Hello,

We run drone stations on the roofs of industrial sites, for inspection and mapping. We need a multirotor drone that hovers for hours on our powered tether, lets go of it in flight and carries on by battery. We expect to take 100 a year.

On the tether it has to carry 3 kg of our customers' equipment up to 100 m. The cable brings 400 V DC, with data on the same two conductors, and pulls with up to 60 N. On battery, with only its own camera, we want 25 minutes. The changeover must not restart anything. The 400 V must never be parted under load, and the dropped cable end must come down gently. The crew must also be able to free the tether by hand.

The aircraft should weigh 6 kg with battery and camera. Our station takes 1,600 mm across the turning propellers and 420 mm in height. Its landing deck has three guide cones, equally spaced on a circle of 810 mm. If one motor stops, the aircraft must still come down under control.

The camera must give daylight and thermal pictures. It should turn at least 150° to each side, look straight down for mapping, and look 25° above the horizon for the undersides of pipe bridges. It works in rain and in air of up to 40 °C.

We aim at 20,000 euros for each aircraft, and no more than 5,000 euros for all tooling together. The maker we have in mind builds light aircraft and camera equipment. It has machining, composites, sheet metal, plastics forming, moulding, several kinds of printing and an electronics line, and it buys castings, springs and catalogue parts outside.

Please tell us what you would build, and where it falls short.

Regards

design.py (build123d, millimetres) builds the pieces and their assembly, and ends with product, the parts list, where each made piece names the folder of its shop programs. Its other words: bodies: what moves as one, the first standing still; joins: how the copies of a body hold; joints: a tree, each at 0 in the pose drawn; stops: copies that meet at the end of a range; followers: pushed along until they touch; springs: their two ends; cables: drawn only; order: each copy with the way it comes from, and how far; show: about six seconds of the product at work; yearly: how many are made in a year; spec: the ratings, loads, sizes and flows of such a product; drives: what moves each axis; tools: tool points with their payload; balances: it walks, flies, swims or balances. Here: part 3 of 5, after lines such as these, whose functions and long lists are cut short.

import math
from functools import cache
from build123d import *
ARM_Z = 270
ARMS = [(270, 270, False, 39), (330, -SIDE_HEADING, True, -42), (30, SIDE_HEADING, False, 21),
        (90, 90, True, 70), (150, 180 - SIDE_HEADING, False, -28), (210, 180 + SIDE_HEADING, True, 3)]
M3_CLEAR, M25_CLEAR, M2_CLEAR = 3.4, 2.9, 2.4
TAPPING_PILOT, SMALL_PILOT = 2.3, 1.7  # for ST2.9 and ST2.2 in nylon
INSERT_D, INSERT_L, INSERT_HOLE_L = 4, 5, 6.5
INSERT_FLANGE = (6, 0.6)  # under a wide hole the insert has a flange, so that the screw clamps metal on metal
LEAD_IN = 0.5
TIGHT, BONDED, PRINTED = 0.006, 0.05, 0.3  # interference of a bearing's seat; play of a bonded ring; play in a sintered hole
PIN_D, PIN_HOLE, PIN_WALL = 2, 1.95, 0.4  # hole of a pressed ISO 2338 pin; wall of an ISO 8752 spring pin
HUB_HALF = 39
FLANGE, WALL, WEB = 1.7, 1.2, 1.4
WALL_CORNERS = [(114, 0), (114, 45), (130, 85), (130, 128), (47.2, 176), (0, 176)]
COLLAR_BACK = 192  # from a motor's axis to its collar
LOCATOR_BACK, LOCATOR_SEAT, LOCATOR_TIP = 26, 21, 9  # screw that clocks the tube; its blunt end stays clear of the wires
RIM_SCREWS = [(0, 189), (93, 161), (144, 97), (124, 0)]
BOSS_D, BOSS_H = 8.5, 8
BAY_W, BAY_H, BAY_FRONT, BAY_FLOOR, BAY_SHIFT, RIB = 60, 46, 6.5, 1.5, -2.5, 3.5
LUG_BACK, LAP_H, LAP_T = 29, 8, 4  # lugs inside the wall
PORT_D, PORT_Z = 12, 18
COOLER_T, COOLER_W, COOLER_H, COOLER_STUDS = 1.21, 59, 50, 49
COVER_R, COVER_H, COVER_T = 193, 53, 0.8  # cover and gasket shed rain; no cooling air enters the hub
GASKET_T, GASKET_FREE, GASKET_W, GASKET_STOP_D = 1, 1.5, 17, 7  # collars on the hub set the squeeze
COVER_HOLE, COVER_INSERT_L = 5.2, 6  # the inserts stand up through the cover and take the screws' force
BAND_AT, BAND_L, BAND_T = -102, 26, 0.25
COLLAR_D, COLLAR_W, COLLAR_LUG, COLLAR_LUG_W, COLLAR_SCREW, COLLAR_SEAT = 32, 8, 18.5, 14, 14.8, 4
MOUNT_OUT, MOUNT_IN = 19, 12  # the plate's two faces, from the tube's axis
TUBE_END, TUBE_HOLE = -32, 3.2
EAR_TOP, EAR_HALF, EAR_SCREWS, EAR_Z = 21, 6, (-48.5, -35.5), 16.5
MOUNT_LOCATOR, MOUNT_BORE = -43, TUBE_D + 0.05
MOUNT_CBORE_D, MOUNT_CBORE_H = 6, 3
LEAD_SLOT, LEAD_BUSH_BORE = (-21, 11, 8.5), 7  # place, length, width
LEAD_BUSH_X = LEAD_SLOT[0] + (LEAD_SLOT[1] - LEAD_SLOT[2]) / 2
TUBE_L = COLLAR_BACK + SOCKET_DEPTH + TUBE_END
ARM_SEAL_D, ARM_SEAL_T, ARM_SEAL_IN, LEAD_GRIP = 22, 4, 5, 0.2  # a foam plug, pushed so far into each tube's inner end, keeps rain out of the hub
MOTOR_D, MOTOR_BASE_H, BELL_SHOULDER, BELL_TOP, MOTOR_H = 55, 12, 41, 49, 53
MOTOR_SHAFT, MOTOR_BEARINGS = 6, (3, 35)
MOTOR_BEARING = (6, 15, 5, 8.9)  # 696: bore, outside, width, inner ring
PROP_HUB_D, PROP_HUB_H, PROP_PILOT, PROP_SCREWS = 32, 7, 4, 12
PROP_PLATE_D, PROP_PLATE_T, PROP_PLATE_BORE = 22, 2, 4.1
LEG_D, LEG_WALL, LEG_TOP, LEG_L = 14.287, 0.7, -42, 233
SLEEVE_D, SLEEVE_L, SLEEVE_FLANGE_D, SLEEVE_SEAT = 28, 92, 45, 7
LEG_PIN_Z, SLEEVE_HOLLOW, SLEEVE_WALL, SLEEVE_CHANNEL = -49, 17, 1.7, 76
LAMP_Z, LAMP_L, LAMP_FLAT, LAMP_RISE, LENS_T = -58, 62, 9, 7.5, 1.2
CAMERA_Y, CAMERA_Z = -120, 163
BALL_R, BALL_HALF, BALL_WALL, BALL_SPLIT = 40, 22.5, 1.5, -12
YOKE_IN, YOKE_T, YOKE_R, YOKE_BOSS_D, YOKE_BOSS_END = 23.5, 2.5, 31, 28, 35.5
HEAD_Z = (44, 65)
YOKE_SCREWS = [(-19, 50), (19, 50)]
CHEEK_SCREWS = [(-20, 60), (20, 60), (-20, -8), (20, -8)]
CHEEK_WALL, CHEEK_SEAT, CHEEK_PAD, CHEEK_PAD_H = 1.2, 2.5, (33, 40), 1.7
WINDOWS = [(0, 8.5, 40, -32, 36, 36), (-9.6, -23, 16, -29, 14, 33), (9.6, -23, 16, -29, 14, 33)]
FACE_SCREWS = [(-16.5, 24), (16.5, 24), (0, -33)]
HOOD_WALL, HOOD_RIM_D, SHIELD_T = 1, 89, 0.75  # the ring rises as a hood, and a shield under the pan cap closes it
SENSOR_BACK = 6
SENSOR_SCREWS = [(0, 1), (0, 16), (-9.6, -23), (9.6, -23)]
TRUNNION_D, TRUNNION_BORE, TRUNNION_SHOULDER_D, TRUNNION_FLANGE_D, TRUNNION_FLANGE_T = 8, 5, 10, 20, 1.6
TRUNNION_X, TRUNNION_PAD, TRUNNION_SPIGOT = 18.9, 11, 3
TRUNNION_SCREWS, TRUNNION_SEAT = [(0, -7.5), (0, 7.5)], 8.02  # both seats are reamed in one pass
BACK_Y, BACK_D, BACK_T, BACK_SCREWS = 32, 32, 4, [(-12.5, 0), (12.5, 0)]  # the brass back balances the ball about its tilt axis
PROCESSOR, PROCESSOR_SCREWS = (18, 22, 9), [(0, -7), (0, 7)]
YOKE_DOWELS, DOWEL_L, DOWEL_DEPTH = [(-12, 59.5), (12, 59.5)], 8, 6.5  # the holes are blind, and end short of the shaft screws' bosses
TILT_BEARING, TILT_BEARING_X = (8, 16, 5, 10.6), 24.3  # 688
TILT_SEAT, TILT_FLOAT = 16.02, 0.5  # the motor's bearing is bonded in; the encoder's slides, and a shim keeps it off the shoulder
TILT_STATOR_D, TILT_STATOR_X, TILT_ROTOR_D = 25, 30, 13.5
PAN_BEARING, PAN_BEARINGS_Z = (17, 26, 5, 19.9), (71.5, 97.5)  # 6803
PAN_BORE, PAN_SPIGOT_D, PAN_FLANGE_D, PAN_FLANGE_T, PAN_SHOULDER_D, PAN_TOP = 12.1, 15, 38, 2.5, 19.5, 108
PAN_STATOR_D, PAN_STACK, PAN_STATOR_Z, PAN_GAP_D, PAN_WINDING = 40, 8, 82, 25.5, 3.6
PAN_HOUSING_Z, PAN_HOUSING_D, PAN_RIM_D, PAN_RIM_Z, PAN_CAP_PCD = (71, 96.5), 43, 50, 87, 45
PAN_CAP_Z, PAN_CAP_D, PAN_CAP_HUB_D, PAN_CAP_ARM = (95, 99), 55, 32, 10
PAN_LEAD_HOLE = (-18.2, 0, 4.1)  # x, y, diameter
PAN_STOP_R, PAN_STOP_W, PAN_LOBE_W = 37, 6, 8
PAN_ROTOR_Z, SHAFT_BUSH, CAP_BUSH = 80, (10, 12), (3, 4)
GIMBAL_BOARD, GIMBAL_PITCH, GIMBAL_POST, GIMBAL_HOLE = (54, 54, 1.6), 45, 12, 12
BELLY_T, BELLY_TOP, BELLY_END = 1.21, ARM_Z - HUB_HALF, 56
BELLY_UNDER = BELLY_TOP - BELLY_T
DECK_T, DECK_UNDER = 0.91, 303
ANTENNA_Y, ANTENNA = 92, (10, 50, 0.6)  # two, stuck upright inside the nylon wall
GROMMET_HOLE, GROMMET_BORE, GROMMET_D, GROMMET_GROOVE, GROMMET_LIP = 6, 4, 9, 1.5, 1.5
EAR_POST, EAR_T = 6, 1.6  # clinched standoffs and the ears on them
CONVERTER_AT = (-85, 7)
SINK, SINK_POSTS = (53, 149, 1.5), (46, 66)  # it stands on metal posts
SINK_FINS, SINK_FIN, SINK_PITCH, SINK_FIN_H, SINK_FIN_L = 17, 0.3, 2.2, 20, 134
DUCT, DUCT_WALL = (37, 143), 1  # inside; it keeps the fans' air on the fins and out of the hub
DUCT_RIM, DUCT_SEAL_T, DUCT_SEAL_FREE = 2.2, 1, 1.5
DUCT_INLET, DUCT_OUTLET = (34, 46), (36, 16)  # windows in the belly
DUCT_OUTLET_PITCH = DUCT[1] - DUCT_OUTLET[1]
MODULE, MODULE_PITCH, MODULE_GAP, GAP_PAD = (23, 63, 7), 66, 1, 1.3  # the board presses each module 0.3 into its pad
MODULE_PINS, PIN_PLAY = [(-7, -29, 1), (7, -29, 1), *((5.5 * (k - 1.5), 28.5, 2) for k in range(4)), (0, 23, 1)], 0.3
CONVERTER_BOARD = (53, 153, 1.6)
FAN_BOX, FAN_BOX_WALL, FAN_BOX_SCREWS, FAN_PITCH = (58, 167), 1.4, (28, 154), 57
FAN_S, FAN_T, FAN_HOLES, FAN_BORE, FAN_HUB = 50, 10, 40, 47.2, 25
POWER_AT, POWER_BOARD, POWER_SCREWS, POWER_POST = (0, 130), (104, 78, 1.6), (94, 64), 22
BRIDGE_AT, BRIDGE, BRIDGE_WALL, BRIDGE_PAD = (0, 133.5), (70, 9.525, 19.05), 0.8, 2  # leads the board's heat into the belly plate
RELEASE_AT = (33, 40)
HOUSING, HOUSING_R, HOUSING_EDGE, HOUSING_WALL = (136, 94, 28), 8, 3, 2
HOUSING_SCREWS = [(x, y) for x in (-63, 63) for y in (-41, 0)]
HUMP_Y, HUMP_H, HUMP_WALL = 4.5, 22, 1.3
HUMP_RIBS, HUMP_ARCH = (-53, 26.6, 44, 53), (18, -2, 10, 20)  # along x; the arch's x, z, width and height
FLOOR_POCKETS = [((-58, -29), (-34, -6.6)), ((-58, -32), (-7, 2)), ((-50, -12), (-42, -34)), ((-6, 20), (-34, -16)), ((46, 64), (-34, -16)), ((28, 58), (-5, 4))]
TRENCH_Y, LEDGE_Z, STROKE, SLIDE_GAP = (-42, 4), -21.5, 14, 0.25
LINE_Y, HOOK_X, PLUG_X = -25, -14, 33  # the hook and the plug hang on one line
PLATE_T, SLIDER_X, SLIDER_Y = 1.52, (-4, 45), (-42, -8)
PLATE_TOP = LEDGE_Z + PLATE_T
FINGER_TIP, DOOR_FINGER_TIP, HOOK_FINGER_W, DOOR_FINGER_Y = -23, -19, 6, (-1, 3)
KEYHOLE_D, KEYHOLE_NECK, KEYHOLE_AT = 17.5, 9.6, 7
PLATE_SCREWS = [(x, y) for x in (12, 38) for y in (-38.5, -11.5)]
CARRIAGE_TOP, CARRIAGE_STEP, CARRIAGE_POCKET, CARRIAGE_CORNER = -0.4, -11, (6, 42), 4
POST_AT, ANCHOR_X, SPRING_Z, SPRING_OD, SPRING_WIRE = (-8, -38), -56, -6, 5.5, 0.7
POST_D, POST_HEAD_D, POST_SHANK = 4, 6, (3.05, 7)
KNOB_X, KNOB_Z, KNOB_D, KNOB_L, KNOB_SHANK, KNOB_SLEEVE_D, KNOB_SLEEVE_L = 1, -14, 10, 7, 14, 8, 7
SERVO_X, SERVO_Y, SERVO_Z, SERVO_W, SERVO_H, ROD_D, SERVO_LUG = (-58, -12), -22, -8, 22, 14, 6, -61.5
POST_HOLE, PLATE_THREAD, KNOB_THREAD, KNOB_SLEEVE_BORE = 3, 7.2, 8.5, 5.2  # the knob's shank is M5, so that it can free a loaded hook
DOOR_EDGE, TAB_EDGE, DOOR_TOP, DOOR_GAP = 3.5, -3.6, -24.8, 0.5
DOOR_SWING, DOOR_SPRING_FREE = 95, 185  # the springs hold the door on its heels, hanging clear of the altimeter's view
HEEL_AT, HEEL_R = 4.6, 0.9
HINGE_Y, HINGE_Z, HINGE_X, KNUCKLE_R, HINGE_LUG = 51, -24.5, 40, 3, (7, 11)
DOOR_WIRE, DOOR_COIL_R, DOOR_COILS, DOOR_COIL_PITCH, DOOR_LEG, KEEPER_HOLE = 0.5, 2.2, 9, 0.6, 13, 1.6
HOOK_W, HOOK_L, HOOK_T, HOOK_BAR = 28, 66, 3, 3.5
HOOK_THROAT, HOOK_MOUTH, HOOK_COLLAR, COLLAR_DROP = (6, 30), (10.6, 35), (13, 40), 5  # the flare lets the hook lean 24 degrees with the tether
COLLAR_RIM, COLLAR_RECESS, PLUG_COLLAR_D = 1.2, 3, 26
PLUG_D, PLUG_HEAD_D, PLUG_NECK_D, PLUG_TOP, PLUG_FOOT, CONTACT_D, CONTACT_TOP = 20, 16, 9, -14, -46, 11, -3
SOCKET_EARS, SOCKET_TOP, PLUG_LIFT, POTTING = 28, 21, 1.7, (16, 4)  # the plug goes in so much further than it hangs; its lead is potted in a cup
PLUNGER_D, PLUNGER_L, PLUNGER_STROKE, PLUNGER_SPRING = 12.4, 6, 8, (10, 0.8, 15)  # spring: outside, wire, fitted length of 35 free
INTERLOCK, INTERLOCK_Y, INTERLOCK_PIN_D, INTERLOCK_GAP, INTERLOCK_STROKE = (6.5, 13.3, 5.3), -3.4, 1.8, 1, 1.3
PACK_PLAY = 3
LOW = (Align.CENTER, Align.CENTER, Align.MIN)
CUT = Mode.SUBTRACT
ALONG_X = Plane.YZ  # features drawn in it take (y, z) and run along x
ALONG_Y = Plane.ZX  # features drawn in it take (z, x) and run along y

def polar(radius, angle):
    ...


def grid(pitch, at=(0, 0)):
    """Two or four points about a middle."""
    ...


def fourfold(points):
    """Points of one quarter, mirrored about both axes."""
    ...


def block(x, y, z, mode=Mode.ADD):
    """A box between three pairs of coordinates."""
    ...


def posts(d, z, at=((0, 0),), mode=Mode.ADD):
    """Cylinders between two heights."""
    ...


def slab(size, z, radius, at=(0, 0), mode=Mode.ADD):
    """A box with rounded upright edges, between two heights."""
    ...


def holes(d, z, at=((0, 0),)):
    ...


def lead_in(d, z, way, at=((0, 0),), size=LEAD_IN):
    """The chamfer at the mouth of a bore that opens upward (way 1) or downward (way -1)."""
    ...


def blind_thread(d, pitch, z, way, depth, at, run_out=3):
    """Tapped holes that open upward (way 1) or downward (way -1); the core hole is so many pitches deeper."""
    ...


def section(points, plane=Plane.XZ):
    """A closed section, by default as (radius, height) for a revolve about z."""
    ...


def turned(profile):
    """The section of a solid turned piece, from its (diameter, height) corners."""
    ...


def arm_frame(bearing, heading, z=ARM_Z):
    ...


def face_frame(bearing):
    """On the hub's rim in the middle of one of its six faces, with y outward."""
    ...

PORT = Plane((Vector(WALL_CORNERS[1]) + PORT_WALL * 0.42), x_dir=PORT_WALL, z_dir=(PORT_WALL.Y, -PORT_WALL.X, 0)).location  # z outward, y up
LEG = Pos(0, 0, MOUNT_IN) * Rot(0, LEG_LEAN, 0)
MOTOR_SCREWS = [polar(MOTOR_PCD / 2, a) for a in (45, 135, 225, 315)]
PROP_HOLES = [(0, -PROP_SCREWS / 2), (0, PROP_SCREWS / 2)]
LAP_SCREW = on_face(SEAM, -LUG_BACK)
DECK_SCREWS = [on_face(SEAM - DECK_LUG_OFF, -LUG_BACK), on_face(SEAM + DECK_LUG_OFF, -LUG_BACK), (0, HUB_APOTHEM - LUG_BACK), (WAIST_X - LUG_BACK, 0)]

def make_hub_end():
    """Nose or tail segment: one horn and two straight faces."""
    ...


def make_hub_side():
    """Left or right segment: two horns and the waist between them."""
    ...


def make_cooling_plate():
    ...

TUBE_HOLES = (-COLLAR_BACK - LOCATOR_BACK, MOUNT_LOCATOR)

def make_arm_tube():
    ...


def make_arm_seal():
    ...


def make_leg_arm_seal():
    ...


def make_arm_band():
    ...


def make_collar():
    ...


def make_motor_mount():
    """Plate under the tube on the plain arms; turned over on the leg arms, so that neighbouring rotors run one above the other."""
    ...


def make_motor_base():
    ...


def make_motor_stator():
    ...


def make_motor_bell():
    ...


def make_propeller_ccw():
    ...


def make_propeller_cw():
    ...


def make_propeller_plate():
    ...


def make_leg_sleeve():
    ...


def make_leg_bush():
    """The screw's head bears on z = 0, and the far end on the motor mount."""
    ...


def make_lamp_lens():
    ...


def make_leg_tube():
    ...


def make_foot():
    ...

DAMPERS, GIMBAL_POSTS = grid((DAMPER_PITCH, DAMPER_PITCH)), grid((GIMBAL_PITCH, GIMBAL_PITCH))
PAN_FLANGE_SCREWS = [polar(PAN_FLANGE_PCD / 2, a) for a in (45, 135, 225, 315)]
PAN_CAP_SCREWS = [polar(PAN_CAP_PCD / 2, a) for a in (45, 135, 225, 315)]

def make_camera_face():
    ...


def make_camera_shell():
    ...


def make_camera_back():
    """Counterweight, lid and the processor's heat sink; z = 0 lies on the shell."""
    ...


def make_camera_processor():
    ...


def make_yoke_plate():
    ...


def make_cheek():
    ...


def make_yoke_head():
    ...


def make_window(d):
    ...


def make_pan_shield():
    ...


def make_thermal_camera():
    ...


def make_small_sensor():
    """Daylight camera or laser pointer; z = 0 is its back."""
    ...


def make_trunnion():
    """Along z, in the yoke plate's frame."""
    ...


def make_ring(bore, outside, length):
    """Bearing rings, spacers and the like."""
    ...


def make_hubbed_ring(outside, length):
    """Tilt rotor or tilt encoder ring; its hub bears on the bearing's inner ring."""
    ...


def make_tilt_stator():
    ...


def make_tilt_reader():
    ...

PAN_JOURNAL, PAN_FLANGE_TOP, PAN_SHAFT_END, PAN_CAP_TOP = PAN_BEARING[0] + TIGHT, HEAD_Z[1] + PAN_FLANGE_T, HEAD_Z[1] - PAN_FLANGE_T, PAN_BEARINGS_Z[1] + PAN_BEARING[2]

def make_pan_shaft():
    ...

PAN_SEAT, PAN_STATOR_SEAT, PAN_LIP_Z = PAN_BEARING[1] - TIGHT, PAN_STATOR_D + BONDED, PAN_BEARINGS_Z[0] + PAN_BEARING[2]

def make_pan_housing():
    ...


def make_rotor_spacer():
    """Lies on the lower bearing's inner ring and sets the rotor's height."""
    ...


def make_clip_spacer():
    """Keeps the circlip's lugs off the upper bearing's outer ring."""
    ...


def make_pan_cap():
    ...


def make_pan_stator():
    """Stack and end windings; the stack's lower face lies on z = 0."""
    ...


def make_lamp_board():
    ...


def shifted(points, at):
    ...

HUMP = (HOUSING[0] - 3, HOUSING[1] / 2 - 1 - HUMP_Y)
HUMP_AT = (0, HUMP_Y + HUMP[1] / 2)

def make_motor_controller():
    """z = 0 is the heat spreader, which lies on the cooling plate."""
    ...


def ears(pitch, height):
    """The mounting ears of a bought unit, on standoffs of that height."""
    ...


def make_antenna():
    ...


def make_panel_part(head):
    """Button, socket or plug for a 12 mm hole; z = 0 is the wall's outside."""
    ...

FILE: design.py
def make_heat_sink():
    """Fins shaved up from a plate; z = 0 is the plate's flat back, on which the modules lie."""
    with BuildPart() as sink:
        Box(*SINK, align=LOW)
        with Locations((0, 0, SINK[2])):
            with GridLocations(SINK_PITCH, 0, SINK_FINS, 1):
                Box(SINK_FIN, SINK_FIN_L, SINK_FIN_H, align=LOW)
        holes(M3_CLEAR, (0, SINK[2]), grid(SINK_POSTS))
    return sink.part


DUCT_H, DUCT_OUTSIDE = POWER_POST - BELLY_T - DUCT_SEAL_T, [side + 2 * DUCT_RIM for side in DUCT]


def make_air_duct():
    """Stands on the belly round the fins, on a bead of sealant. The heat sink is its lid, and touches only the foam on its rim."""
    with BuildPart() as duct:
        slab([side + 2 * DUCT_WALL for side in DUCT], (0, DUCT_H), DUCT_WALL + 0.5)
        slab(DUCT_OUTSIDE, (DUCT_H - DUCT_WALL, DUCT_H), DUCT_RIM + 0.5)
        for x, y in grid(FAN_BOX_SCREWS):
            slab((8, 12), (0, EAR_T), 3, (x, y - math.copysign(2, y)))
        slab(DUCT, (0, DUCT_H), 0.5, mode=CUT)
        holes(M3_CLEAR, (0, EAR_T), grid(FAN_BOX_SCREWS))
    return duct.part


def make_duct_seal():
    with BuildPart() as seal:  # at its free thickness; the heat sink squeezes it by a third
        slab(DUCT_OUTSIDE, (0, DUCT_SEAL_FREE), DUCT_RIM + 0.5)
        slab(DUCT, (0, DUCT_SEAL_FREE), 0.5, mode=CUT)
    return seal.part


def make_gap_pad():
    with BuildPart() as pad:  # at its free thickness
        slab(MODULE, (0, GAP_PAD), 1)
    return pad.part


def make_heat_bridge():
    """A length of tube between the belly plate and the distribution board."""
    length, width, height = BRIDGE
    with BuildPart() as bridge:
        with BuildSketch(ALONG_X):
            Rectangle(width, height)
            Rectangle(width - 2 * BRIDGE_WALL, height - 2 * BRIDGE_WALL, mode=CUT)
        extrude(amount=length / 2, both=True)
    return bridge.part


def make_bridge_pad():
    with BuildPart() as pad:  # at its free thickness
        slab(BRIDGE, (0, BRIDGE_PAD), 1)
    return pad.part


def make_converter_module():
    with BuildPart() as module:
        slab(MODULE, (0, MODULE[2]), 1)
        for x, y, d in MODULE_PINS:
            posts(d, (MODULE[2], MODULE[2] + CONVERTER_BOARD[2]), [(x, y)])
    return module.part


def make_fan_box():
    depth = FAN_T + FAN_BOX_WALL
    with BuildSketch(Plane.XY.offset(-depth)) as grille:
        for outer in (24.5, 15.5):
            Circle(outer)
            Circle(outer - 7, mode=CUT)
        for turn in (0, 60, 120):
            Rectangle(FAN_S + 2, 2, rotation=turn, mode=CUT)
    with BuildPart() as box:
        slab(FAN_BOX, (-depth, 0), 3)
        slab([side - 2 * FAN_BOX_WALL for side in FAN_BOX], (-FAN_T, 0), 1.5, mode=CUT)
        near, far = (DUCT_OUTLET_PITCH - DUCT_OUTLET[1]) / 2 - 0.6, FAN_BOX[1] / 2 - 3.5
        for end in (-1, 1):  # the warm air comes back down behind these walls, and leaves sideways
            block((-FAN_BOX[0] / 2, FAN_BOX[0] / 2), (end * (near - DUCT_WALL), end * near), (-FAN_T, 0))
            block((FAN_BOX[0] / 2 - 2, FAN_BOX[0] / 2), (end * near, end * far), (-FAN_T, 0), CUT)
        block((3.5 - FAN_BOX[0] / 2, FAN_BOX[0] / 2 - 3.5), (far, FAN_BOX[1] / 2), (-FAN_T, 0), CUT)
        block((-1.5, 1.5), (-near, DUCT_WALL - near), (-7.5, 0), CUT)  # way of the fans' lead
        posts(7, (-FAN_T, 0), grid(FAN_BOX_SCREWS))
        holes(TAPPING_PILOT, (-FAN_T + 0.5, 0), grid(FAN_BOX_SCREWS))
        posts(4, (-FAN_T, -3), [p for at in grid((0, FAN_PITCH)) for p in grid((FAN_HOLES, FAN_HOLES), at)])  # pegs for the fans
        extrude([face for at in grid((0, FAN_PITCH)) for face in (Pos(*at) * grille.sketch).faces()], FAN_BOX_WALL, dir=(0, 0, 1), mode=CUT)
    return box.part


def make_fan_frame():
    """The outlet, with the struts, lies on z = 0."""
    with BuildPart() as frame:
        slab((FAN_S, FAN_S), (0, FAN_T), 4)
        holes(FAN_BORE, (0, FAN_T))
        posts(FAN_HUB, (0, 2))
        posts(3, (0, 7))
        with PolarLocations(FAN_BORE / 2 - 5.5, 3, -90):
            Box(13, 3.8, 2, align=LOW)
        holes(4.3, (0, FAN_T), grid((FAN_HOLES, FAN_HOLES)))
    return frame.part


def make_fan_rotor():
    with BuildPart() as rotor:
        posts(FAN_HUB, (2.4, FAN_T - 0.5))
        with Locations((0, 0, 6)):
            with PolarLocations(17, 7):
                Box(10.4, 9, 0.8, rotation=(36, 0, 0))
        holes(3.1, (0, 7.2))
    return rotor.part


# ---------------------------------------------------------------- tether release

HINGES = (-HINGE_X, HINGE_X)
SERVO_FLOOR = SERVO_Z - SERVO_H / 2
TAB_X, NOTCH_Y = (HOOK_X - 3, HOOK_X + 3), HUMP_AT[1] - 4
PACK_BAY = (HUMP[0] - 2 * HUMP_WALL, HUMP[1] - 2 * HUMP_WALL)
INTERLOCK_PIN, INTERLOCK_AT = (sum(DOOR_FINGER_Y) / 2, LEDGE_Z + INTERLOCK_PIN_D / 2 + SLIDE_GAP), (DOOR_FINGER_TIP - INTERLOCK_GAP - INTERLOCK[0] / 2, INTERLOCK_Y)
INTERLOCK_Z = (INTERLOCK_PIN[1] - INTERLOCK[2] / 2, INTERLOCK_PIN[1] + INTERLOCK[2] / 2)
HEEL = polar(HEEL_AT, math.degrees(math.acos((HOUSING[1] / 2 + HEEL_R - HINGE_Y) / HEEL_AT)) - DOOR_SWING)  # from the hinge; it meets the rear wall


def release_skin():
    with BuildPart() as skin:
        slab(HOUSING, (-HOUSING[2], 0), HOUSING_R)
        chamfer(skin.edges().group_by(Axis.Z)[0], HOUSING_EDGE)
    return skin.part

def make_release_housing():
    length, width, depth = HOUSING
    inner = length / 2 - HOUSING_WALL
    with BuildPart() as trench:
        slab((2 * inner, TRENCH_Y[1] - TRENCH_Y[0] + 2 * SLIDE_GAP), (LEDGE_Z, 0), 2, (0, sum(TRENCH_Y) / 2))
        for x, y in FLOOR_POCKETS:
            block(x, y, (HOUSING_WALL - depth, LEDGE_Z))
        for x, low in (((-50, POST_AT[0]), LEDGE_Z), ((KNOB_X + STROKE + 7, 58), LEDGE_Z + 4)):  # the front wall is thin between the slider's rails
            block(x, (HOUSING_WALL - width / 2, TRENCH_Y[0]), (low, -3))
        for y in sorted({y for _, y in PLATE_SCREWS}):  # grooves for the heads of the plate's screws
            block((8, PLATE_SCREWS[-1][0] + STROKE + 4), (y - 2.8, y + 2.8), (LEDGE_Z - 2, LEDGE_Z))
        slab([side + PRINTED for side in INTERLOCK[:2]], INTERLOCK_Z, 0.4, INTERLOCK_AT)  # seat of the switch
        holes(7.2, (-depth, 0), HOUSING_SCREWS)
        block((26, inner), (SLIDER_Y[1] + SLIDE_GAP, SLIDER_Y[1] + 2.5), (LEDGE_Z, 0), CUT)  # guide
        for x in HUMP_RIBS:
            block((x - 0.6, x + 0.6), (SLIDER_Y[1] + SLIDE_GAP, HUMP_Y), (-depth, -2.5), CUT)
        block((-inner, SERVO_X[0]), (SERVO_Y - 4, SERVO_Y + 4), (-depth, SERVO_FLOOR), CUT)
        block((-inner, ANCHOR_X + 3.5), (TRENCH_Y[0] - 1, POST_AT[1] + 3.5), (-depth, CARRIAGE_STEP), CUT)
        for x in (SERVO_X[0] + 7, FINGER_TIP - 5):  # cradle of the servo
            block((x - 1, x + 1), (SERVO_Y - SERVO_W / 2 - 2, SERVO_Y + SERVO_W / 2 + 2), (-depth, SERVO_FLOOR + 4), CUT)
            block((x - 1, x + 1), (SERVO_Y - SERVO_W / 2 - 0.2, SERVO_Y + SERVO_W / 2 + 0.2), (SERVO_FLOOR, SERVO_FLOOR + 4))
        for y in (SERVO_Y - 6, SERVO_Y + 6):  # ribs that take the servo's thrust
            block((-inner, SERVO_X[0]), (y - 1, y + 1), (-depth, SERVO_Z + 3), CUT)
    with BuildPart() as openings:
        slab(PACK_BAY, (-depth, HUMP_H - HUMP_WALL), HOUSING_R - 2.7, HUMP_AT)
        slab((24, 11), (0, HUMP_H), 5.4, (0, HUMP_AT[1] - 8))
        with BuildSketch(Plane.XZ.offset(-HUMP_Y)):
            with Locations(HUMP_ARCH[:2]):
                RectangleRounded(*HUMP_ARCH[2:], HUMP_ARCH[2] / 2 - 0.5)
        extrude(amount=2 * HUMP_WALL, both=True)
        block((-length, length), (DOOR_EDGE - DOOR_GAP, width), (-depth, DOOR_TOP + DOOR_GAP))
        block((TAB_X[0] - DOOR_GAP, TAB_X[1] + DOOR_GAP), (TAB_EDGE - 1.2, HUMP_Y + 4), (-depth, PLATE_TOP + 5))
        for size, z in ((HOOK_MOUTH, -depth - COLLAR_DROP), (HOOK_THROAT, LEDGE_Z)):
            with BuildSketch(Plane((HOOK_X, LINE_Y, z))):
                RectangleRounded(*size, size[0] / 4)
        loft()
        posts(PLUG_HEAD_D + 0.6, (-depth - 6, LEDGE_Z), [(PLUG_X, LINE_Y)])
        posts(PLUG_COLLAR_D - 2 * COLLAR_RIM, (-depth - 6, -depth), [(PLUG_X, LINE_Y)])
        slab([side - 2 * COLLAR_RIM for side in HOOK_COLLAR], (-depth - 6, COLLAR_RECESS - COLLAR_DROP - depth), 4.5 - COLLAR_RIM, (HOOK_X, LINE_Y))
        posts(TAPPING_PILOT, (-13, 0), HOUSING_SCREWS)
        posts(TAPPING_PILOT, (SERVO_FLOOR - 11, SERVO_FLOOR), [(SERVO_LUG, SERVO_Y)])
        posts(POST_SHANK[0] + PRINTED, (CARRIAGE_STEP - POST_SHANK[1] - 0.5, CARRIAGE_STEP), [(ANCHOR_X, POST_AT[1])])
        with BuildSketch(Plane.XZ.offset(-TRENCH_Y[0])):  # the knob's slot, whose ends stop the slider
            with Locations((KNOB_X + STROKE / 2, KNOB_Z)):
                SlotOverall(STROKE + KNOB_SLEEVE_D, KNOB_SLEEVE_D + 0.5)
        extrude(amount=10)
        with BuildSketch(ALONG_X.offset(-length / 2)) as arch:  # notch for the parachute's line
            with Locations((NOTCH_Y, DOOR_TOP)):
                Trapezoid(15, 7, 55, align=(Align.CENTER, Align.MIN))
            fillet(arch.vertices().group_by(Axis.Y)[-1], 4)
        extrude(amount=HOUSING_WALL + 2)
    with BuildPart() as hinges:
        for x in HINGES:
            for side in (-1, 1):
                lug = [x + side * face for face in HINGE_LUG]
                extrude(section([(width / 2 - 1, HINGE_Z), (HINGE_Y + KNUCKLE_R, HINGE_Z), (HINGE_Y + KNUCKLE_R, -14.5), (width / 2 - 1, -9)], ALONG_X.offset(min(lug))),
                        HINGE_LUG[1] - HINGE_LUG[0], dir=(1, 0, 0))
                with Locations(ALONG_X):
                    posts(2 * KNUCKLE_R, lug, [(HINGE_Y, HINGE_Z)])
                block((sum(lug) / 2 - 0.7, sum(lug) / 2 + 0.7), (width / 2, HINGE_Y + KNUCKLE_R), (HINGE_Z + KNUCKLE_R, -9), CUT)
            leg = (x + DOOR_COIL_L / 2, HINGE_Y + DOOR_COIL_R - (KEEPER_HOLE - DOOR_WIRE) / 2)
            slab((4, 2 * (leg[1] - width / 2 + 2)), (-18.5, -7), 1.5, (leg[0], width / 2))  # keeper of the spring's leg
            holes(KEEPER_HOLE, (-19, -7), [leg])
        block((-length, length), (0, width / 2 - 1), (-depth, 0), CUT)
        with Locations(ALONG_X):
            holes(PIN_D, (-length, length), [(HINGE_Y, HINGE_Z)])
    with BuildPart() as housing:
        add(release_skin())
        slab((length + 4, width + 4), (-2, 0), HOUSING_R + 2)
        slab(HUMP, (0, HUMP_H), HOUSING_R - 1.4, HUMP_AT)
        fillet(housing.edges().group_by(Axis.Z)[-1], 1.6)
        slab(HOOK_COLLAR, (-depth - COLLAR_DROP, HOUSING_WALL - depth), 4.5, (HOOK_X, LINE_Y))
        posts(PLUG_COLLAR_D, (-depth - COLLAR_DROP, -depth), [(PLUG_X, LINE_Y)])
        add([trench.part, openings.part], mode=CUT)
        add(hinges.part)
    return housing.part


DOOR_COIL_L = (DOOR_COILS + 0.25) * DOOR_COIL_PITCH


def make_door():
    depth = HOUSING[2]
    slot = (DOOR_FINGER_Y[0] - 0.4, DOOR_FINGER_Y[1] + 0.4)
    with BuildSketch() as heel:
        with BuildLine():
            CenterArc((0, 0), KNUCKLE_R - 0.2, 0, 360)
            CenterArc(HEEL, HEEL_R, 0, 360)
        make_hull()
    with BuildPart() as knuckle:
        with BuildSketch(ALONG_X):
            with Locations((HINGE_Y, HINGE_Z)):
                Circle(KNUCKLE_R)
            Polygon((HINGE_Y - 14, -depth - 0.4), (HINGE_Y - 5, -depth - 1.4), (HINGE_Y + 1, HINGE_Z - KNUCKLE_R + 0.3), (HINGE_Y, DOOR_TOP), (HINGE_Y - 14, DOOR_TOP), align=None)
            with Locations((HINGE_Y, HINGE_Z)):
                add(heel.sketch)
                Circle((PIN_D + DOOR_GAP) / 2, mode=CUT)
        extrude(amount=1.7, both=True)
    with BuildPart() as door:
        add(release_skin())
        block((-HOUSING[0], HOUSING[0]), (DOOR_EDGE, HOUSING[1]), (-depth, DOOR_TOP), Mode.INTERSECT)
        for x, length in ((-54, 18), (0, 62), (54, 18)):
            slab((length, 30), (DOOR_TOP - 1.6, DOOR_TOP), 4, (x, HUMP_AT[1]), CUT)
        block(TAB_X, (TAB_EDGE, DOOR_FINGER_Y[1] + 3), (-depth, PLATE_TOP + 3))  # latch tab; its foot shows from below
        block(TAB_X, slot, (LEDGE_Z - 0.8, PLATE_TOP), CUT)
        ramp = section([(TAB_X[1] - 2.5, PLATE_TOP), (TAB_X[1], PLATE_TOP), (TAB_X[1], PLATE_TOP + 1)], Plane.XZ.offset(-slot[1]))  # the finger draws the door shut
        extrude(ramp, slot[1] - slot[0], dir=(0, -1, 0), mode=CUT)
        for x in HINGES:
            block((x - 3.3, x + 3.3), (HINGE_Y - DOOR_LEG - 1, HINGE_Y), (HINGE_Z - DOOR_COIL_R - DOOR_WIRE / 2, DOOR_TOP), CUT)
        with Locations(*[(x + side * 5, 0, 0) for x in HINGES for side in (-1, 1)]):
            add(knuckle.part)
    return door.part


def make_door_spring():
    """The coil lies along x; one leg runs toward -y on the door, the other up the housing."""
    half, r = DOOR_COIL_L / 2, DOOR_COIL_R
    with BuildPart() as spring:
        with Locations(ALONG_X):
            posts(2 * r + DOOR_WIRE, (-half - DOOR_WIRE / 2, half + DOOR_WIRE / 2))
            holes(2 * r - DOOR_WIRE, (-DOOR_COIL_L, DOOR_COIL_L))
        with Locations(ALONG_Y):
            posts(DOOR_WIRE - 0.02, (-DOOR_LEG, 0), [(-r, -half)])
        posts(DOOR_WIRE - 0.02, (0, DOOR_LEG), [(half, r)])
    return spring.part


def slider_plate_plan():
    (x0, x1), (y0, y1) = SLIDER_X, SLIDER_Y
    with BuildSketch() as plan:
        Polygon((x0, y0), (x1, y0), (x1, y1), (x0 + 14, y1), (x0 + 14, TRENCH_Y[1]), (x0 + 3, TRENCH_Y[1]), (x0, DOOR_FINGER_Y[1]), (DOOR_FINGER_TIP, DOOR_FINGER_Y[1]),
                (DOOR_FINGER_TIP, DOOR_FINGER_Y[0]), (x0, DOOR_FINGER_Y[0]), (x0, LINE_Y + HOOK_FINGER_W / 2), (FINGER_TIP, LINE_Y + HOOK_FINGER_W / 2),
                (FINGER_TIP, LINE_Y - HOOK_FINGER_W / 2), (x0, LINE_Y - HOOK_FINGER_W / 2), align=None)
        fillet(plan.vertices(), 1.5)
        with Locations((PLUG_X - (STROKE + KEYHOLE_AT) / 2, LINE_Y)):
            SlotCenterToCenter(STROKE - KEYHOLE_AT, KEYHOLE_D, mode=CUT)
        SlotCenterPoint((PLUG_X - STROKE / 2, LINE_Y), (PLUG_X, LINE_Y), KEYHOLE_NECK, mode=CUT)
        with Locations(*PLATE_SCREWS):
            Circle(M25_CLEAR / 2, mode=CUT)
    return plan.sketch


def make_slider_plate():
    with BuildPart() as plate:
        extrude(slider_plate_plan(), PLATE_T)
    return plate.part


def carriage_plan(ear):
    (x0, x1), (y0, y1) = SLIDER_X, SLIDER_Y
    with BuildSketch() as plan:
        with Locations(((x0 + x1) / 2, LINE_Y)):
            RectangleRounded(x1 - x0, y1 - y0, 2)
        if ear:
            SlotCenterPoint((POST_AT[0] + 6, POST_AT[1] - 0.25), (POST_AT[0], POST_AT[1] - 0.25), 7.5)
            fillet(plan.vertices().filter_by(lambda v: abs(v.X - x0) < 0.01 and v.Y < LINE_Y), 3.5)
    return plan.sketch


CARRIAGE_POCKETS = [((CARRIAGE_POCKET[1] - CARRIAGE_POCKET[0], width), z) for width, z in ((29, CARRIAGE_STEP), (20, PLATE_TOP))]
CARRIAGE_MIDDLE = (sum(CARRIAGE_POCKET) / 2, LINE_Y)


def make_carriage():
    with BuildPart() as carriage:
        extrude(Plane.XY.offset(PLATE_TOP) * carriage_plan(True), CARRIAGE_STEP - PLATE_TOP)
        extrude(Plane.XY.offset(CARRIAGE_STEP) * carriage_plan(False), CARRIAGE_TOP - CARRIAGE_STEP)
        for size, z in CARRIAGE_POCKETS:
            slab(size, (z, 0), CARRIAGE_CORNER, CARRIAGE_MIDDLE, CUT)
        holes(POST_HOLE, (PLATE_TOP, 0), [POST_AT])
        blind_thread(2.5, 0.45, PLATE_TOP, -1, PLATE_THREAD, PLATE_SCREWS, run_out=2)
        with Locations(ALONG_Y):
            blind_thread(5, 0.8, SLIDER_Y[0], -1, KNOB_THREAD, [(KNOB_Z, KNOB_X)])
    return carriage.part


POST_TOP = -CARRIAGE_STEP - 1
POST_PROFILE = [(POST_SHANK[0] - 0.6, -POST_SHANK[1]), (POST_SHANK[0], 0.6 - POST_SHANK[1]), (POST_SHANK[0], 0), (POST_D, 0), (POST_D, POST_TOP - 2),
                (POST_HEAD_D, POST_TOP - 2), (POST_HEAD_D, POST_TOP)]


def make_spring_post():
    with BuildPart() as post:
        revolve(turned(POST_PROFILE), Axis.Z)
    return post.part


RETURN_SPRING_L = POST_AT[0] - ANCHOR_X - POST_D


def make_return_spring():
    return make_ring(SPRING_OD - 2 * SPRING_WIRE, SPRING_OD, RETURN_SPRING_L)


KNOB_PROFILE = [(3.8, -KNOB_SHANK), (5, 0.6 - KNOB_SHANK), (5, 0), (KNOB_D - 2 * LEAD_IN, 0), (KNOB_D, LEAD_IN), (KNOB_D, KNOB_L - LEAD_IN), (KNOB_D - 2 * LEAD_IN, KNOB_L)]


def make_reset_knob():
    with BuildPart() as knob:
        revolve(turned(KNOB_PROFILE), Axis.Z)
    return knob.part


def make_knob_sleeve():
    return make_ring(KNOB_SLEEVE_BORE, KNOB_SLEEVE_D, KNOB_SLEEVE_L)


def make_servo_case():
    with BuildPart() as case:
        block(SERVO_X, (SERVO_Y - SERVO_W / 2, SERVO_Y + SERVO_W / 2), (SERVO_FLOOR, SERVO_FLOOR + SERVO_H))
        chamfer(case.edges().filter_by(Axis.X).group_by(Axis.Z)[-1].sort_by(Axis.Y)[0], 4)
        block((SERVO_LUG, SERVO_X[0]), (SERVO_Y - 3.5, SERVO_Y + 3.5), (SERVO_FLOOR, SERVO_FLOOR + 3))
        posts(7, (SERVO_FLOOR, SERVO_FLOOR + 3), [(SERVO_LUG, SERVO_Y)])
        holes(3.1, (SERVO_FLOOR, SERVO_FLOOR + 3), [(SERVO_LUG, SERVO_Y)])
        with Locations(ALONG_X):
            holes(ROD_D + 0.1, (SERVO_X[1] - 28, SERVO_X[1]), [(SERVO_Y, SERVO_Z)])
    return case.part


def make_servo_rod():
    """It only pushes the carriage, so that the knob can draw the slider back without it."""
    with BuildPart() as rod:
        with Locations(ALONG_X):
            posts(ROD_D, (SERVO_X[1] - 27, SLIDER_X[0]), [(SERVO_Y, SERVO_Z)])
    return rod.part


def make_hook():
    """A gated S-hook; the origin is the middle of its upper eye."""
    drop, r = HOOK_L - HOOK_W, (HOOK_W - HOOK_BAR) / 2
    x, y = polar(r, math.degrees(math.asin(2 * r / drop)))  # where the straight back leaves an eye
    with BuildPart() as hook:
        with BuildSketch(ALONG_X):
            with BuildLine():
                Line((r, -3), (r, 0))
                ThreePointArc((r, 0), (0, r), (-x, -y))
                Line((-x, -y), (x, y - drop))
                ThreePointArc((x, y - drop), (0, -drop - r), (-r, -drop))
                Line((-r, -drop), (-r, 3 - drop))
            trace(line_width=HOOK_BAR)
        extrude(amount=HOOK_T / 2, both=True)
        posts(1, (-drop, -1), grid((HOOK_T - 1.2, 0), (0, r)))  # wire gates
        posts(1, (1 - drop, 0), grid((HOOK_T - 1.2, 0), (0, -r)))
    return hook.part


def make_plug():
    neck = LEDGE_Z - PLUG_LIFT - 0.3
    with BuildPart() as plug:
        revolve(section([(2, PLUG_FOOT + POTTING[1]), (POTTING[0] / 2, PLUG_FOOT + POTTING[1]), (POTTING[0] / 2, PLUG_FOOT), (PLUG_D / 2, PLUG_FOOT),
                         (PLUG_D / 2, -HOUSING[2] - 6), (PLUG_HEAD_D / 2, -HOUSING[2] - 4), (PLUG_HEAD_D / 2, neck), (PLUG_NECK_D / 2, neck),
                         (PLUG_NECK_D / 2, PLATE_TOP), (PLUG_HEAD_D / 2 - 1.5, PLATE_TOP), (PLUG_HEAD_D / 2, PLATE_TOP + 0.6), (PLUG_HEAD_D / 2, PLUG_TOP - 1), (PLUG_HEAD_D / 2 - 1, PLUG_TOP),
                         ((CONTACT_D + PRINTED) / 2, PLUG_TOP), ((CONTACT_D + PRINTED) / 2, PLUG_TOP - 4), (2, PLUG_TOP - 4)]), Axis.Z)
        for side in (-1, 1):  # guards of the tether's lead
            block((-4.5, 4.5), (side * 6, side * 9.5), (PLUG_FOOT - 19, PLUG_FOOT + POTTING[1]))
    return plug.part


def make_plug_contact():
    with BuildPart() as contact:
        posts(CONTACT_D, (PLUG_TOP - 4, CONTACT_TOP))
        chamfer(contact.edges().sort_by(Axis.Z)[-1], 0.8)
    return contact.part


PLUNGER_TOP = CONTACT_TOP + PLUNGER_L


def make_tether_socket():
    with BuildPart() as socket:
        posts(PLUG_HEAD_D, (CARRIAGE_STEP, SOCKET_TOP))
        ears((0, SOCKET_EARS), EAR_POST)
        holes(PLUNGER_D + 0.1, (CARRIAGE_STEP, PLUNGER_TOP + PLUNGER_SPRING[2]))
        lead_in(PLUNGER_D + 0.1, CARRIAGE_STEP, -1)
    return socket.part


def make_socket_plunger():
    with BuildPart() as plunger:
        posts(PLUNGER_D, (CONTACT_TOP, PLUNGER_TOP))
    return plunger.part


def make_socket_spring():
    outside, wire, length = PLUNGER_SPRING
    return make_ring(outside - 2 * wire, outside, length)


def make_interlock_case():
    with BuildPart() as case:
        slab(INTERLOCK, INTERLOCK_Z, 0.4, INTERLOCK_AT)
        with Locations(ALONG_X):
            holes(INTERLOCK_PIN_D + 0.1, (INTERLOCK_AT[0] - 1, DOOR_FINGER_TIP), [INTERLOCK_PIN])
    return case.part


def make_interlock_pin():
    with BuildPart() as pin:
        with Locations(ALONG_X):
            posts(INTERLOCK_PIN_D, (INTERLOCK_AT[0], DOOR_FINGER_TIP), [INTERLOCK_PIN])
    return pin.part


def make_parachute():
    with BuildPart() as pack:
        Box(PACK_BAY[0] - PACK_PLAY, PACK_BAY[1] - PACK_PLAY, HUMP_H - PACK_PLAY - DOOR_TOP, align=LOW)  # it lies loose on the door
        fillet(pack.edges(), 9)
    return pack.part


# ---------------------------------------------------------------- standard parts

def make_screw(kind, d, length):
    """ISO 4762 cap, ISO 7380 button and pan-head tapping screws; the origin lies under the head."""
    head_d, head_h, key = {("cap", 2): (3.8, 2, 1.5), ("cap", 2.5): (4.5, 2.5, 2), ("cap", 3): (5.5, 3, 2.5), ("button", 2.5): (4.7, 1.4, 1.5), ("button", 3): (5.7, 1.65, 2),
                           ("tapping", 2.2): (4.2, 1.8, 1.2), ("tapping", 2.9): (5.5, 2.4, 1.6)}[kind, d]
    top, point = {"cap": (head_d / 2 - 0.2, 0.12 * d), "button": (0.3 * head_d, 0.12 * d), "tapping": (0.33 * head_d, 0.8 * d)}[kind]
    side = {"cap": head_h - 0.2, "button": 0.4, "tapping": head_h / 2}[kind]
    with BuildPart() as screw:
        revolve(section([(0, -length), (max(d / 2 - point, 0.1 * d), -length), (d / 2, point - length), (d / 2, 0), (head_d / 2, 0), (head_d / 2, side), (top, head_h), (0, head_h)]), Axis.Z)
        with BuildSketch(Plane.XY.offset(head_h)):
            if kind == "tapping":
                Rectangle(2 * key, key / 2.5)
                Rectangle(key / 2.5, 2 * key)
            else:
                RegularPolygon(key / 2, 6, major_radius=False)
        extrude(amount=-0.55 * head_h, mode=CUT)
    return screw.part


def make_set_screw(d, length):
    with BuildPart() as screw:
        posts(d, (-length, 0))
        with BuildSketch():
            RegularPolygon(d / 4, 6, major_radius=False)
        extrude(amount=-2, mode=CUT)
    return screw.part


def make_pin(d, length):
    with BuildPart() as pin:
        posts(d, (0, length))
        chamfer(pin.edges().filter_by(GeomType.CIRCLE), d / 10)
    return pin.part


def make_spring_pin(length):
    with BuildPart() as pin:
        add(make_pin(PIN_D, length))
        holes(PIN_D - 2 * PIN_WALL, (0, length))
        block((-0.12, 0.12), (-PIN_D, 0), (0, length), CUT)
    return pin.part


def make_insert(length=INSERT_L, flange=None):
    with BuildPart() as insert:
        posts(INSERT_D, (-length, 0))
        if flange:
            posts(flange[0], (-flange[1], 0))
        holes(3, (-length, 0))
    return insert.part


def make_flanged_screw(length):
    """ISO 7380-2, M3."""
    with BuildPart() as screw:
        add(make_screw("button", 3, length))
        posts(6.9, (0, 0.7))
    return screw.part


def make_nut(flats, bore, height):
    with BuildPart() as nut:
        with BuildSketch():
            RegularPolygon(flats / 2, 6, major_radius=False)
            Circle(bore / 2, mode=CUT)
        extrude(amount=height)
    return nut.part


def make_grommet():
    """The panel's upper face lies on z = 0."""
    with BuildPart() as grommet:
        posts(GROMMET_D, (0, GROMMET_LIP))
        posts(GROMMET_D, (-GROMMET_GROOVE - GROMMET_LIP, -GROMMET_GROOVE))
        fillet(grommet.edges().filter_by(GeomType.CIRCLE), 0.5)
        posts(GROMMET_HOLE, (-GROMMET_GROOVE, 0))
        holes(GROMMET_BORE, (-GROMMET_GROOVE - GROMMET_LIP, GROMMET_LIP))
    return grommet.part


def make_hex_post():
    with BuildPart() as post:
        add(make_nut(5.5, 3, GIMBAL_POST))
        posts(3, (-6, GIMBAL_POST - 6))
    return post.part


def make_inner_ring(bearing):
    return make_ring(bearing[0], bearing[3], bearing[2])


def make_outer_ring(bearing):
    return make_ring(bearing[3] + 0.5, bearing[1], bearing[2])


# ---------------------------------------------------------------- where the pieces stand

def places(points, z, turn=Location()):
    return [Pos(x, y, z) * turn for x, y in points]


def within(frames, spots):
    return [frame * spot for frame in frames for spot in spots]


def port_frame(sx, sy):
    at, out = PORT.position, PORT.z_axis.direction
    return Plane((sx * at.X, sy * at.Y, ARM_Z + PORT_Z), z_dir=(sx * out.X, sy * out.Y, 0)).location


OVER, TO_X, TO_Y, TO_FRONT = Rot(180, 0, 0), Rot(0, 90, 0), Rot(-90, 0, 0), Rot(90, 0, 0)  # turn a piece's z downward, to +x, to +y and to -y
HALF_TURNS = [Rot(0, 0, 0), Rot(0, 0, 180)]
HUB, HUB_TOP = Pos(0, 0, ARM_Z), ARM_Z + HUB_HALF
RIM, LAPS = fourfold(RIM_SCREWS), fourfold([LAP_SCREW])
BAY_SIDES = {240: 1, 300: -1, 0: 0, 60: 1, 120: -1, 180: 0}  # each bay drives the motor 30 degrees further round
COOLERS = [HUB * face_frame(bearing) * Pos(side * BAY_SHIFT, -BAY_FRONT, 0) * TO_Y for bearing, side in BAY_SIDES.items()]
PORTS = [port_frame(*sides) for sides in ((-1, 1), (1, 1), (-1, -1), (1, -1))]

ARM_FRAMES = [arm_frame(bearing, heading) for bearing, heading, *_ in ARMS]
PLAIN_ARMS, LEG_ARMS = ARM_FRAMES[::2], ARM_FRAMES[1::2]
COLLARS = within(ARM_FRAMES, [Pos(-COLLAR_BACK, 0, 0) * Rot(0, 0, -90) * TO_FRONT])
HORN_SEATS = within(ARM_FRAMES, [Pos(TUBE_HOLES[0], 0, -LOCATOR_SEAT) * OVER])
ARM_SEALS = within(ARM_FRAMES, [Pos(TUBE_END - TUBE_L + ARM_SEAL_IN, 0, 0) * ALONG_X.location])
MOUNTS = [arm * OVER if leg else arm for arm, (_, _, leg, _) in zip(ARM_FRAMES, ARMS)]
MOTORS = [arm * Pos(0, 0, MOUNT_OUT if leg else -MOUNT_IN) for arm, (_, _, leg, _) in zip(ARM_FRAMES, ARMS)]
BELLS = [motor * Rot(0, 0, blade - heading) for motor, (_, heading, _, blade) in zip(MOTORS, ARMS)]
PROPELLERS = within(BELLS, [Pos(0, 0, MOTOR_H)])
MOTOR_RACES = within(MOTORS, [Pos(0, 0, z) for z in MOTOR_BEARINGS])
LEGS = within(LEG_ARMS, [LEG])
LAMPS = within(LEGS, [Pos(LAMP_FLAT, 0, LAMP_Z)])

CAMERA = Pos(0, CAMERA_Y, CAMERA_Z)
SIDES = within([CAMERA], HALF_TURNS)
YOKES = within(SIDES, [ALONG_X.location])  # the first holds the tilt motor, the second the encoder
TILT_RING_X = TILT_BEARING_X + TILT_BEARING[2]
TILT_RACES = [yoke * Pos(0, 0, TILT_BEARING_X + shim) for yoke, shim in zip(YOKES, (0, TILT_FLOAT))]
GIMBAL_BOARD_Z = PAN_CAP_Z[1] + GIMBAL_POST
DAMPER_POINTS = shifted(DAMPERS, (0, CAMERA_Y))

POWER_Z = BELLY_UNDER + POWER_POST  # the distribution board and the heat sink stand on the same posts
SINK_TOP, SPACER_L = POWER_Z + SINK[2], MODULE_GAP + MODULE[2]
CONVERTER_Z, COVER_TOP, HANGER_Z = SINK_TOP + SPACER_L, HUB_TOP + GASKET_T + COVER_T, BELLY_TOP + BOSS_H + SLEEVE_SEAT
MODULES = within([Pos(*CONVERTER_AT, SINK_TOP) * turn for turn in HALF_TURNS], [Pos(0, -MODULE_PITCH / 2, 0)])
ANTENNAS = [Plane((side * (WALL_CORNERS[2][0] - WALL), ANTENNA_Y, ARM_Z), x_dir=(0, 1, 0), z_dir=(-side, 0, 0)).location for side in (-1, 1)]
CAMERA_BACK = CAMERA * Pos(0, BACK_Y, 0) * TO_Y

RELEASE = Pos(*RELEASE_AT, BELLY_UNDER)
DOOR_HINGES = within([RELEASE], [Pos(x, HINGE_Y, HINGE_Z) for x in HINGES])
HOOK = RELEASE * Pos(HOOK_X, LINE_Y, PLATE_TOP - math.sqrt((HOOK_W / 2 - HOOK_BAR) ** 2 - (HOOK_FINGER_W / 2) ** 2))
PLUG = RELEASE * Pos(PLUG_X, LINE_Y, 0)
SOCKET_SPRING = PLUG * Pos(0, 0, PLUNGER_TOP)
PARACHUTE = RELEASE * Pos(*HUMP_AT, DOOR_TOP)
RETURN_SPRING = RELEASE * Pos(ANCHOR_X + POST_D / 2, POST_AT[1], SPRING_Z) * TO_X
KNOB_SLEEVE = RELEASE * Pos(KNOB_X, SLIDER_Y[0], KNOB_Z) * TO_FRONT
LONG_PIN = 20


def copies(piece, spots):
    return [spot * piece for spot in spots]


if __name__ == "__main__":
    button_6, button_8, button_12, button_16 = (make_screw("button", 3, length) for length in (6, 8, 12, 16))
    tapping_9, tapping_13 = (make_screw("tapping", 2.9, length) for length in (9.5, 13))
    insert, flanged_insert, leg_bush = make_insert(), make_insert(INSERT_L + INSERT_FLANGE[1], INSERT_FLANGE), make_leg_bush()
    long_pin, small_sensor = make_spring_pin(LONG_PIN), make_small_sensor()

    assembly = Compound(children=[
        *copies(make_hub_side(), within([HUB], HALF_TURNS)),  # Hub side
        *copies(make_hub_end(), within([HUB], HALF_TURNS)),  # Hub end
        *copies(insert, places(LAPS, BELLY_TOP + LAP_H)),  # Lap insert
        *copies(insert, places(fourfold(DECK_SCREWS), DECK_UNDER)),  # Upper insert
        *copies(make_insert(COVER_INSERT_L), places(RIM, COVER_TOP)),  # Cover insert
        *copies(insert, places(RIM, BELLY_TOP, OVER)),  # Lower insert
        *copies(make_screw("cap", 3, 10), places(LAPS, BELLY_TOP + LAP_H + LAP_T)),  # Lap screw
        *copies(make_cooling_plate(), COOLERS),  # Cooling plate
        *copies(make_pin(3, 10), within(COOLERS, places(grid((COOLER_STUDS, 0)), COOLER_T, OVER))),  # Stud
        *copies(make_motor_controller(), COOLERS),  # Motor controller
        *copies(make_nut(5.5, 3, 4), within(COOLERS, places(grid((COOLER_STUDS, 0)), -BAY_FLOOR - EAR_T, OVER))),  # Controller nut
        PORTS[0] * make_panel_part(3),  # Arming button-1
        PORTS[1] * make_panel_part(6),  # Charging socket-1
        PORTS[2] * make_panel_part(2),  # Payload socket-1
        PORTS[3] * make_panel_part(3),  # Power button-1
        *copies(make_nut(14, PORT_D, 2), within(PORTS, [Pos(0, 0, -WALL) * OVER])),  # Panel nut
        *copies(make_antenna(), ANTENNAS),  # Antenna

        *copies(make_arm_tube(), MOUNTS),  # Arm tube
        *copies(make_arm_seal(), ARM_SEALS[::2]),  # Arm seal
        *copies(make_leg_arm_seal(), ARM_SEALS[1::2]),  # Leg arm seal
        *copies(make_arm_band(), within(ARM_FRAMES, [Pos(BAND_AT, 0, 0)])),  # Arm band
        *copies(make_collar(), COLLARS),  # Collar
        *copies(make_screw("cap", 2.5, 10), within(COLLARS, [Pos(COLLAR_SEAT, -COLLAR_SCREW, COLLAR_W / 2) * TO_X])),  # Collar screw
        *copies(insert, HORN_SEATS),  # Horn insert
        *copies(make_screw("cap", 3, LOCATOR_SEAT - LOCATOR_TIP), HORN_SEATS),  # Horn screw
        *copies(make_motor_mount(), MOUNTS),  # Motor mount
        *copies(make_screw("cap", 3, 12), within(MOUNTS, [Pos(x, EAR_HALF, EAR_Z) * TO_Y for x in EAR_SCREWS])),  # Pinch screw
        *copies(make_set_screw(3, 10), within(MOUNTS, [Pos(MOUNT_LOCATOR, 0, -LOCATOR_TIP - 10) * OVER])),  # Locating screw
        *copies(make_ring(LEAD_BUSH_BORE, LEAD_SLOT[2], MOUNT_OUT - MOUNT_IN), within(LEG_ARMS, [Pos(LEAD_BUSH_X, 0, MOUNT_IN)])),  # Mount bush
        *copies(make_motor_base(), MOTORS),  # Motor base
        *copies(make_motor_stator(), MOTORS),  # Motor stator
        *copies(make_outer_ring(MOTOR_BEARING), MOTOR_RACES),  # Motor outer race
        *copies(make_inner_ring(MOTOR_BEARING), MOTOR_RACES),  # Motor inner race
        *copies(make_motor_bell(), BELLS),  # Motor bell
        *copies(make_screw("cap", 3, 8), within(PLAIN_ARMS, places(MOTOR_SCREWS, MOUNT_CBORE_H - MOUNT_OUT, OVER))),  # Motor screw

        *copies(leg_bush, within(LEG_ARMS, places(MOTOR_SCREWS, MOUNT_IN - SLEEVE_SEAT))),  # Leg bush
        *copies(make_screw("cap", 3, 18), within(LEG_ARMS, places(MOTOR_SCREWS, MOUNT_IN - SLEEVE_SEAT, OVER))),  # Leg screw
        *copies(make_propeller_cw(), PROPELLERS[::2]),  # Propeller CW
        *copies(make_propeller_ccw(), PROPELLERS[1::2]),  # Propeller CCW
        *copies(make_propeller_plate(), within(PROPELLERS, [Pos(0, 0, PROP_HUB_H)])),  # Propeller plate
        *copies(button_16, within(PROPELLERS, places(PROP_HOLES, PROP_HUB_H + PROP_PLATE_T))),  # Propeller screw
        *copies(make_leg_sleeve(), LEG_ARMS),  # Leg sleeve
        *copies(make_lamp_board(), within(LAMPS, [TO_X])),  # Lamp board
        *copies(make_lamp_lens(), LAMPS),  # Lamp lens
        *copies(make_leg_tube(), LEGS),  # Leg tube
        *copies(long_pin, within(LEGS, [Pos(0, -LONG_PIN / 2, LEG_PIN_Z) * TO_Y])),  # Leg pin
        *copies(make_foot(), within(LEGS, [Pos(0, 0, LEG_TOP - LEG_L)])),  # Foot

        CAMERA * make_camera_shell(),  # Camera shell-1
        CAMERA * make_camera_face(),  # Camera face-1
        *[CAMERA * Pos(x, y, z) * TO_Y * make_window(d) for x, z, d, y, *_ in WINDOWS[:1]],  # Thermal window
        *[CAMERA * Pos(x, y, z) * TO_Y * make_window(d) for x, z, d, y, *_ in WINDOWS[1:]],  # Small window
        CAMERA * make_thermal_camera(),  # Thermal camera-1
        CAMERA * Pos(WINDOWS[1][0], SENSOR_BACK, WINDOWS[1][1]) * TO_FRONT * small_sensor,  # Daylight camera-1
        CAMERA * Pos(WINDOWS[2][0], SENSOR_BACK, WINDOWS[2][1]) * TO_FRONT * small_sensor,  # Laser pointer-1
        *copies(make_screw("cap", 2, 6), [CAMERA * Pos(x, SENSOR_BACK + 3, z) * TO_Y for x, z in SENSOR_SCREWS]),  # Sensor screw
        *copies(make_screw("tapping", 2.2, 9.5), [CAMERA * Pos(x, BALL_SPLIT + 3, z) * TO_Y for x, z in FACE_SCREWS]),  # Face screw
        CAMERA_BACK * make_camera_back(),  # Camera back-1
        CAMERA_BACK * make_camera_processor(),  # Camera processor-1
        *copies(make_screw("cap", 2, 8), within([CAMERA_BACK], places(PROCESSOR_SCREWS, BACK_T))),  # Processor screw
        *copies(make_screw("tapping", 2.2, 9.5), within([CAMERA_BACK], places(BACK_SCREWS, BACK_T))),  # Back screw
        *copies(make_trunnion(), YOKES),  # Trunnion
        *copies(make_screw("tapping", 2.2, 9.5), within(YOKES, places(TRUNNION_SCREWS, TRUNNION_X + TRUNNION_FLANGE_T))),  # Trunnion screw
        YOKES[1] * Pos(0, 0, TILT_BEARING_X) * make_ring(TRUNNION_D + 0.1, TRUNNION_SHOULDER_D, TILT_FLOAT),  # Tilt shim-1
        *copies(make_inner_ring(TILT_BEARING), TILT_RACES),  # Tilt inner race
        *copies(make_outer_ring(TILT_BEARING), TILT_RACES),  # Tilt outer race
        YOKES[0] * Pos(0, 0, TILT_RING_X) * make_hubbed_ring(TILT_ROTOR_D, YOKE_BOSS_END - TILT_RING_X),  # Tilt rotor-1
        YOKES[0] * Pos(0, 0, TILT_STATOR_X) * make_tilt_stator(),  # Tilt stator-1
        YOKES[1] * Pos(0, 0, TILT_RING_X + TILT_FLOAT) * make_hubbed_ring(TILT_STATOR_D - 8, 3),  # Tilt encoder ring-1
        YOKES[1] * Pos(0, 0, TILT_STATOR_X) * make_tilt_reader(),  # Tilt encoder reader-1
        *copies(make_yoke_plate(), YOKES),  # Yoke plate
        CAMERA * make_yoke_head(),  # Yoke head-1
        *copies(make_pin(PIN_D, DOWEL_L), within(YOKES, places(YOKE_DOWELS, YOKE_IN + YOKE_T - DOWEL_L))),  # Yoke dowel
        *copies(tapping_13, within(YOKES, places(YOKE_SCREWS, YOKE_IN + YOKE_T))),  # Yoke screw
        *copies(make_cheek(), SIDES),  # Cheek
        *copies(make_screw("cap", 2, 5), within(YOKES, places(CHEEK_SCREWS, YOKE_IN + YOKE_T + CHEEK_SEAT))),  # Cheek screw
        CAMERA * make_pan_shaft(),  # Pan shaft-1
        CAMERA * Pos(0, 0, PAN_SHAFT_END) * make_ring(*SHAFT_BUSH, PAN_TOP - PAN_SHAFT_END),  # Shaft bush-1
        *copies(tapping_13, within([CAMERA], places(PAN_FLANGE_SCREWS, HEAD_Z[1] + PAN_FLANGE_T))),  # Shaft screw
        *copies(make_inner_ring(PAN_BEARING), [CAMERA * Pos(0, 0, z) for z in PAN_BEARINGS_Z]),  # Pan inner race
        *copies(make_outer_ring(PAN_BEARING), [CAMERA * Pos(0, 0, z) for z in PAN_BEARINGS_Z]),  # Pan outer race
        CAMERA * make_pan_housing(),  # Pan housing-1
        CAMERA * Pos(0, 0, PAN_STATOR_Z) * make_pan_stator(),  # Pan stator-1
        CAMERA * Pos(0, 0, PAN_ROTOR_Z) * make_ring(PAN_BEARING[0] + BONDED, PAN_GAP_D - 0.8, PAN_STACK + 4),  # Pan rotor-1
        CAMERA * Pos(0, 0, PAN_LIP_Z) * make_rotor_spacer(),  # Rotor spacer-1
        CAMERA * make_pan_cap(),  # Pan cap-1
        CAMERA * Pos(0, 0, PAN_CAP_Z[0] - SHIELD_T) * make_pan_shield(),  # Pan shield-1
        CAMERA * Pos(0, PAN_STOP_R, PAN_CAP_Z[0]) * OVER * make_screw("cap", 3, 4),  # Stop screw-1
        CAMERA * Pos(*PAN_LEAD_HOLE[:2], PAN_HOUSING_Z[1]) * make_ring(*CAP_BUSH, PAN_CAP_Z[1] - PAN_HOUSING_Z[1] + 0.5),  # Cap bush-1
        *copies(make_screw("cap", 2.5, 8), within([CAMERA], places(PAN_CAP_SCREWS, PAN_CAP_Z[1]))),  # Cap screw
        CAMERA * Pos(0, 0, PAN_CAP_TOP) * make_clip_spacer(),  # Clip spacer-1
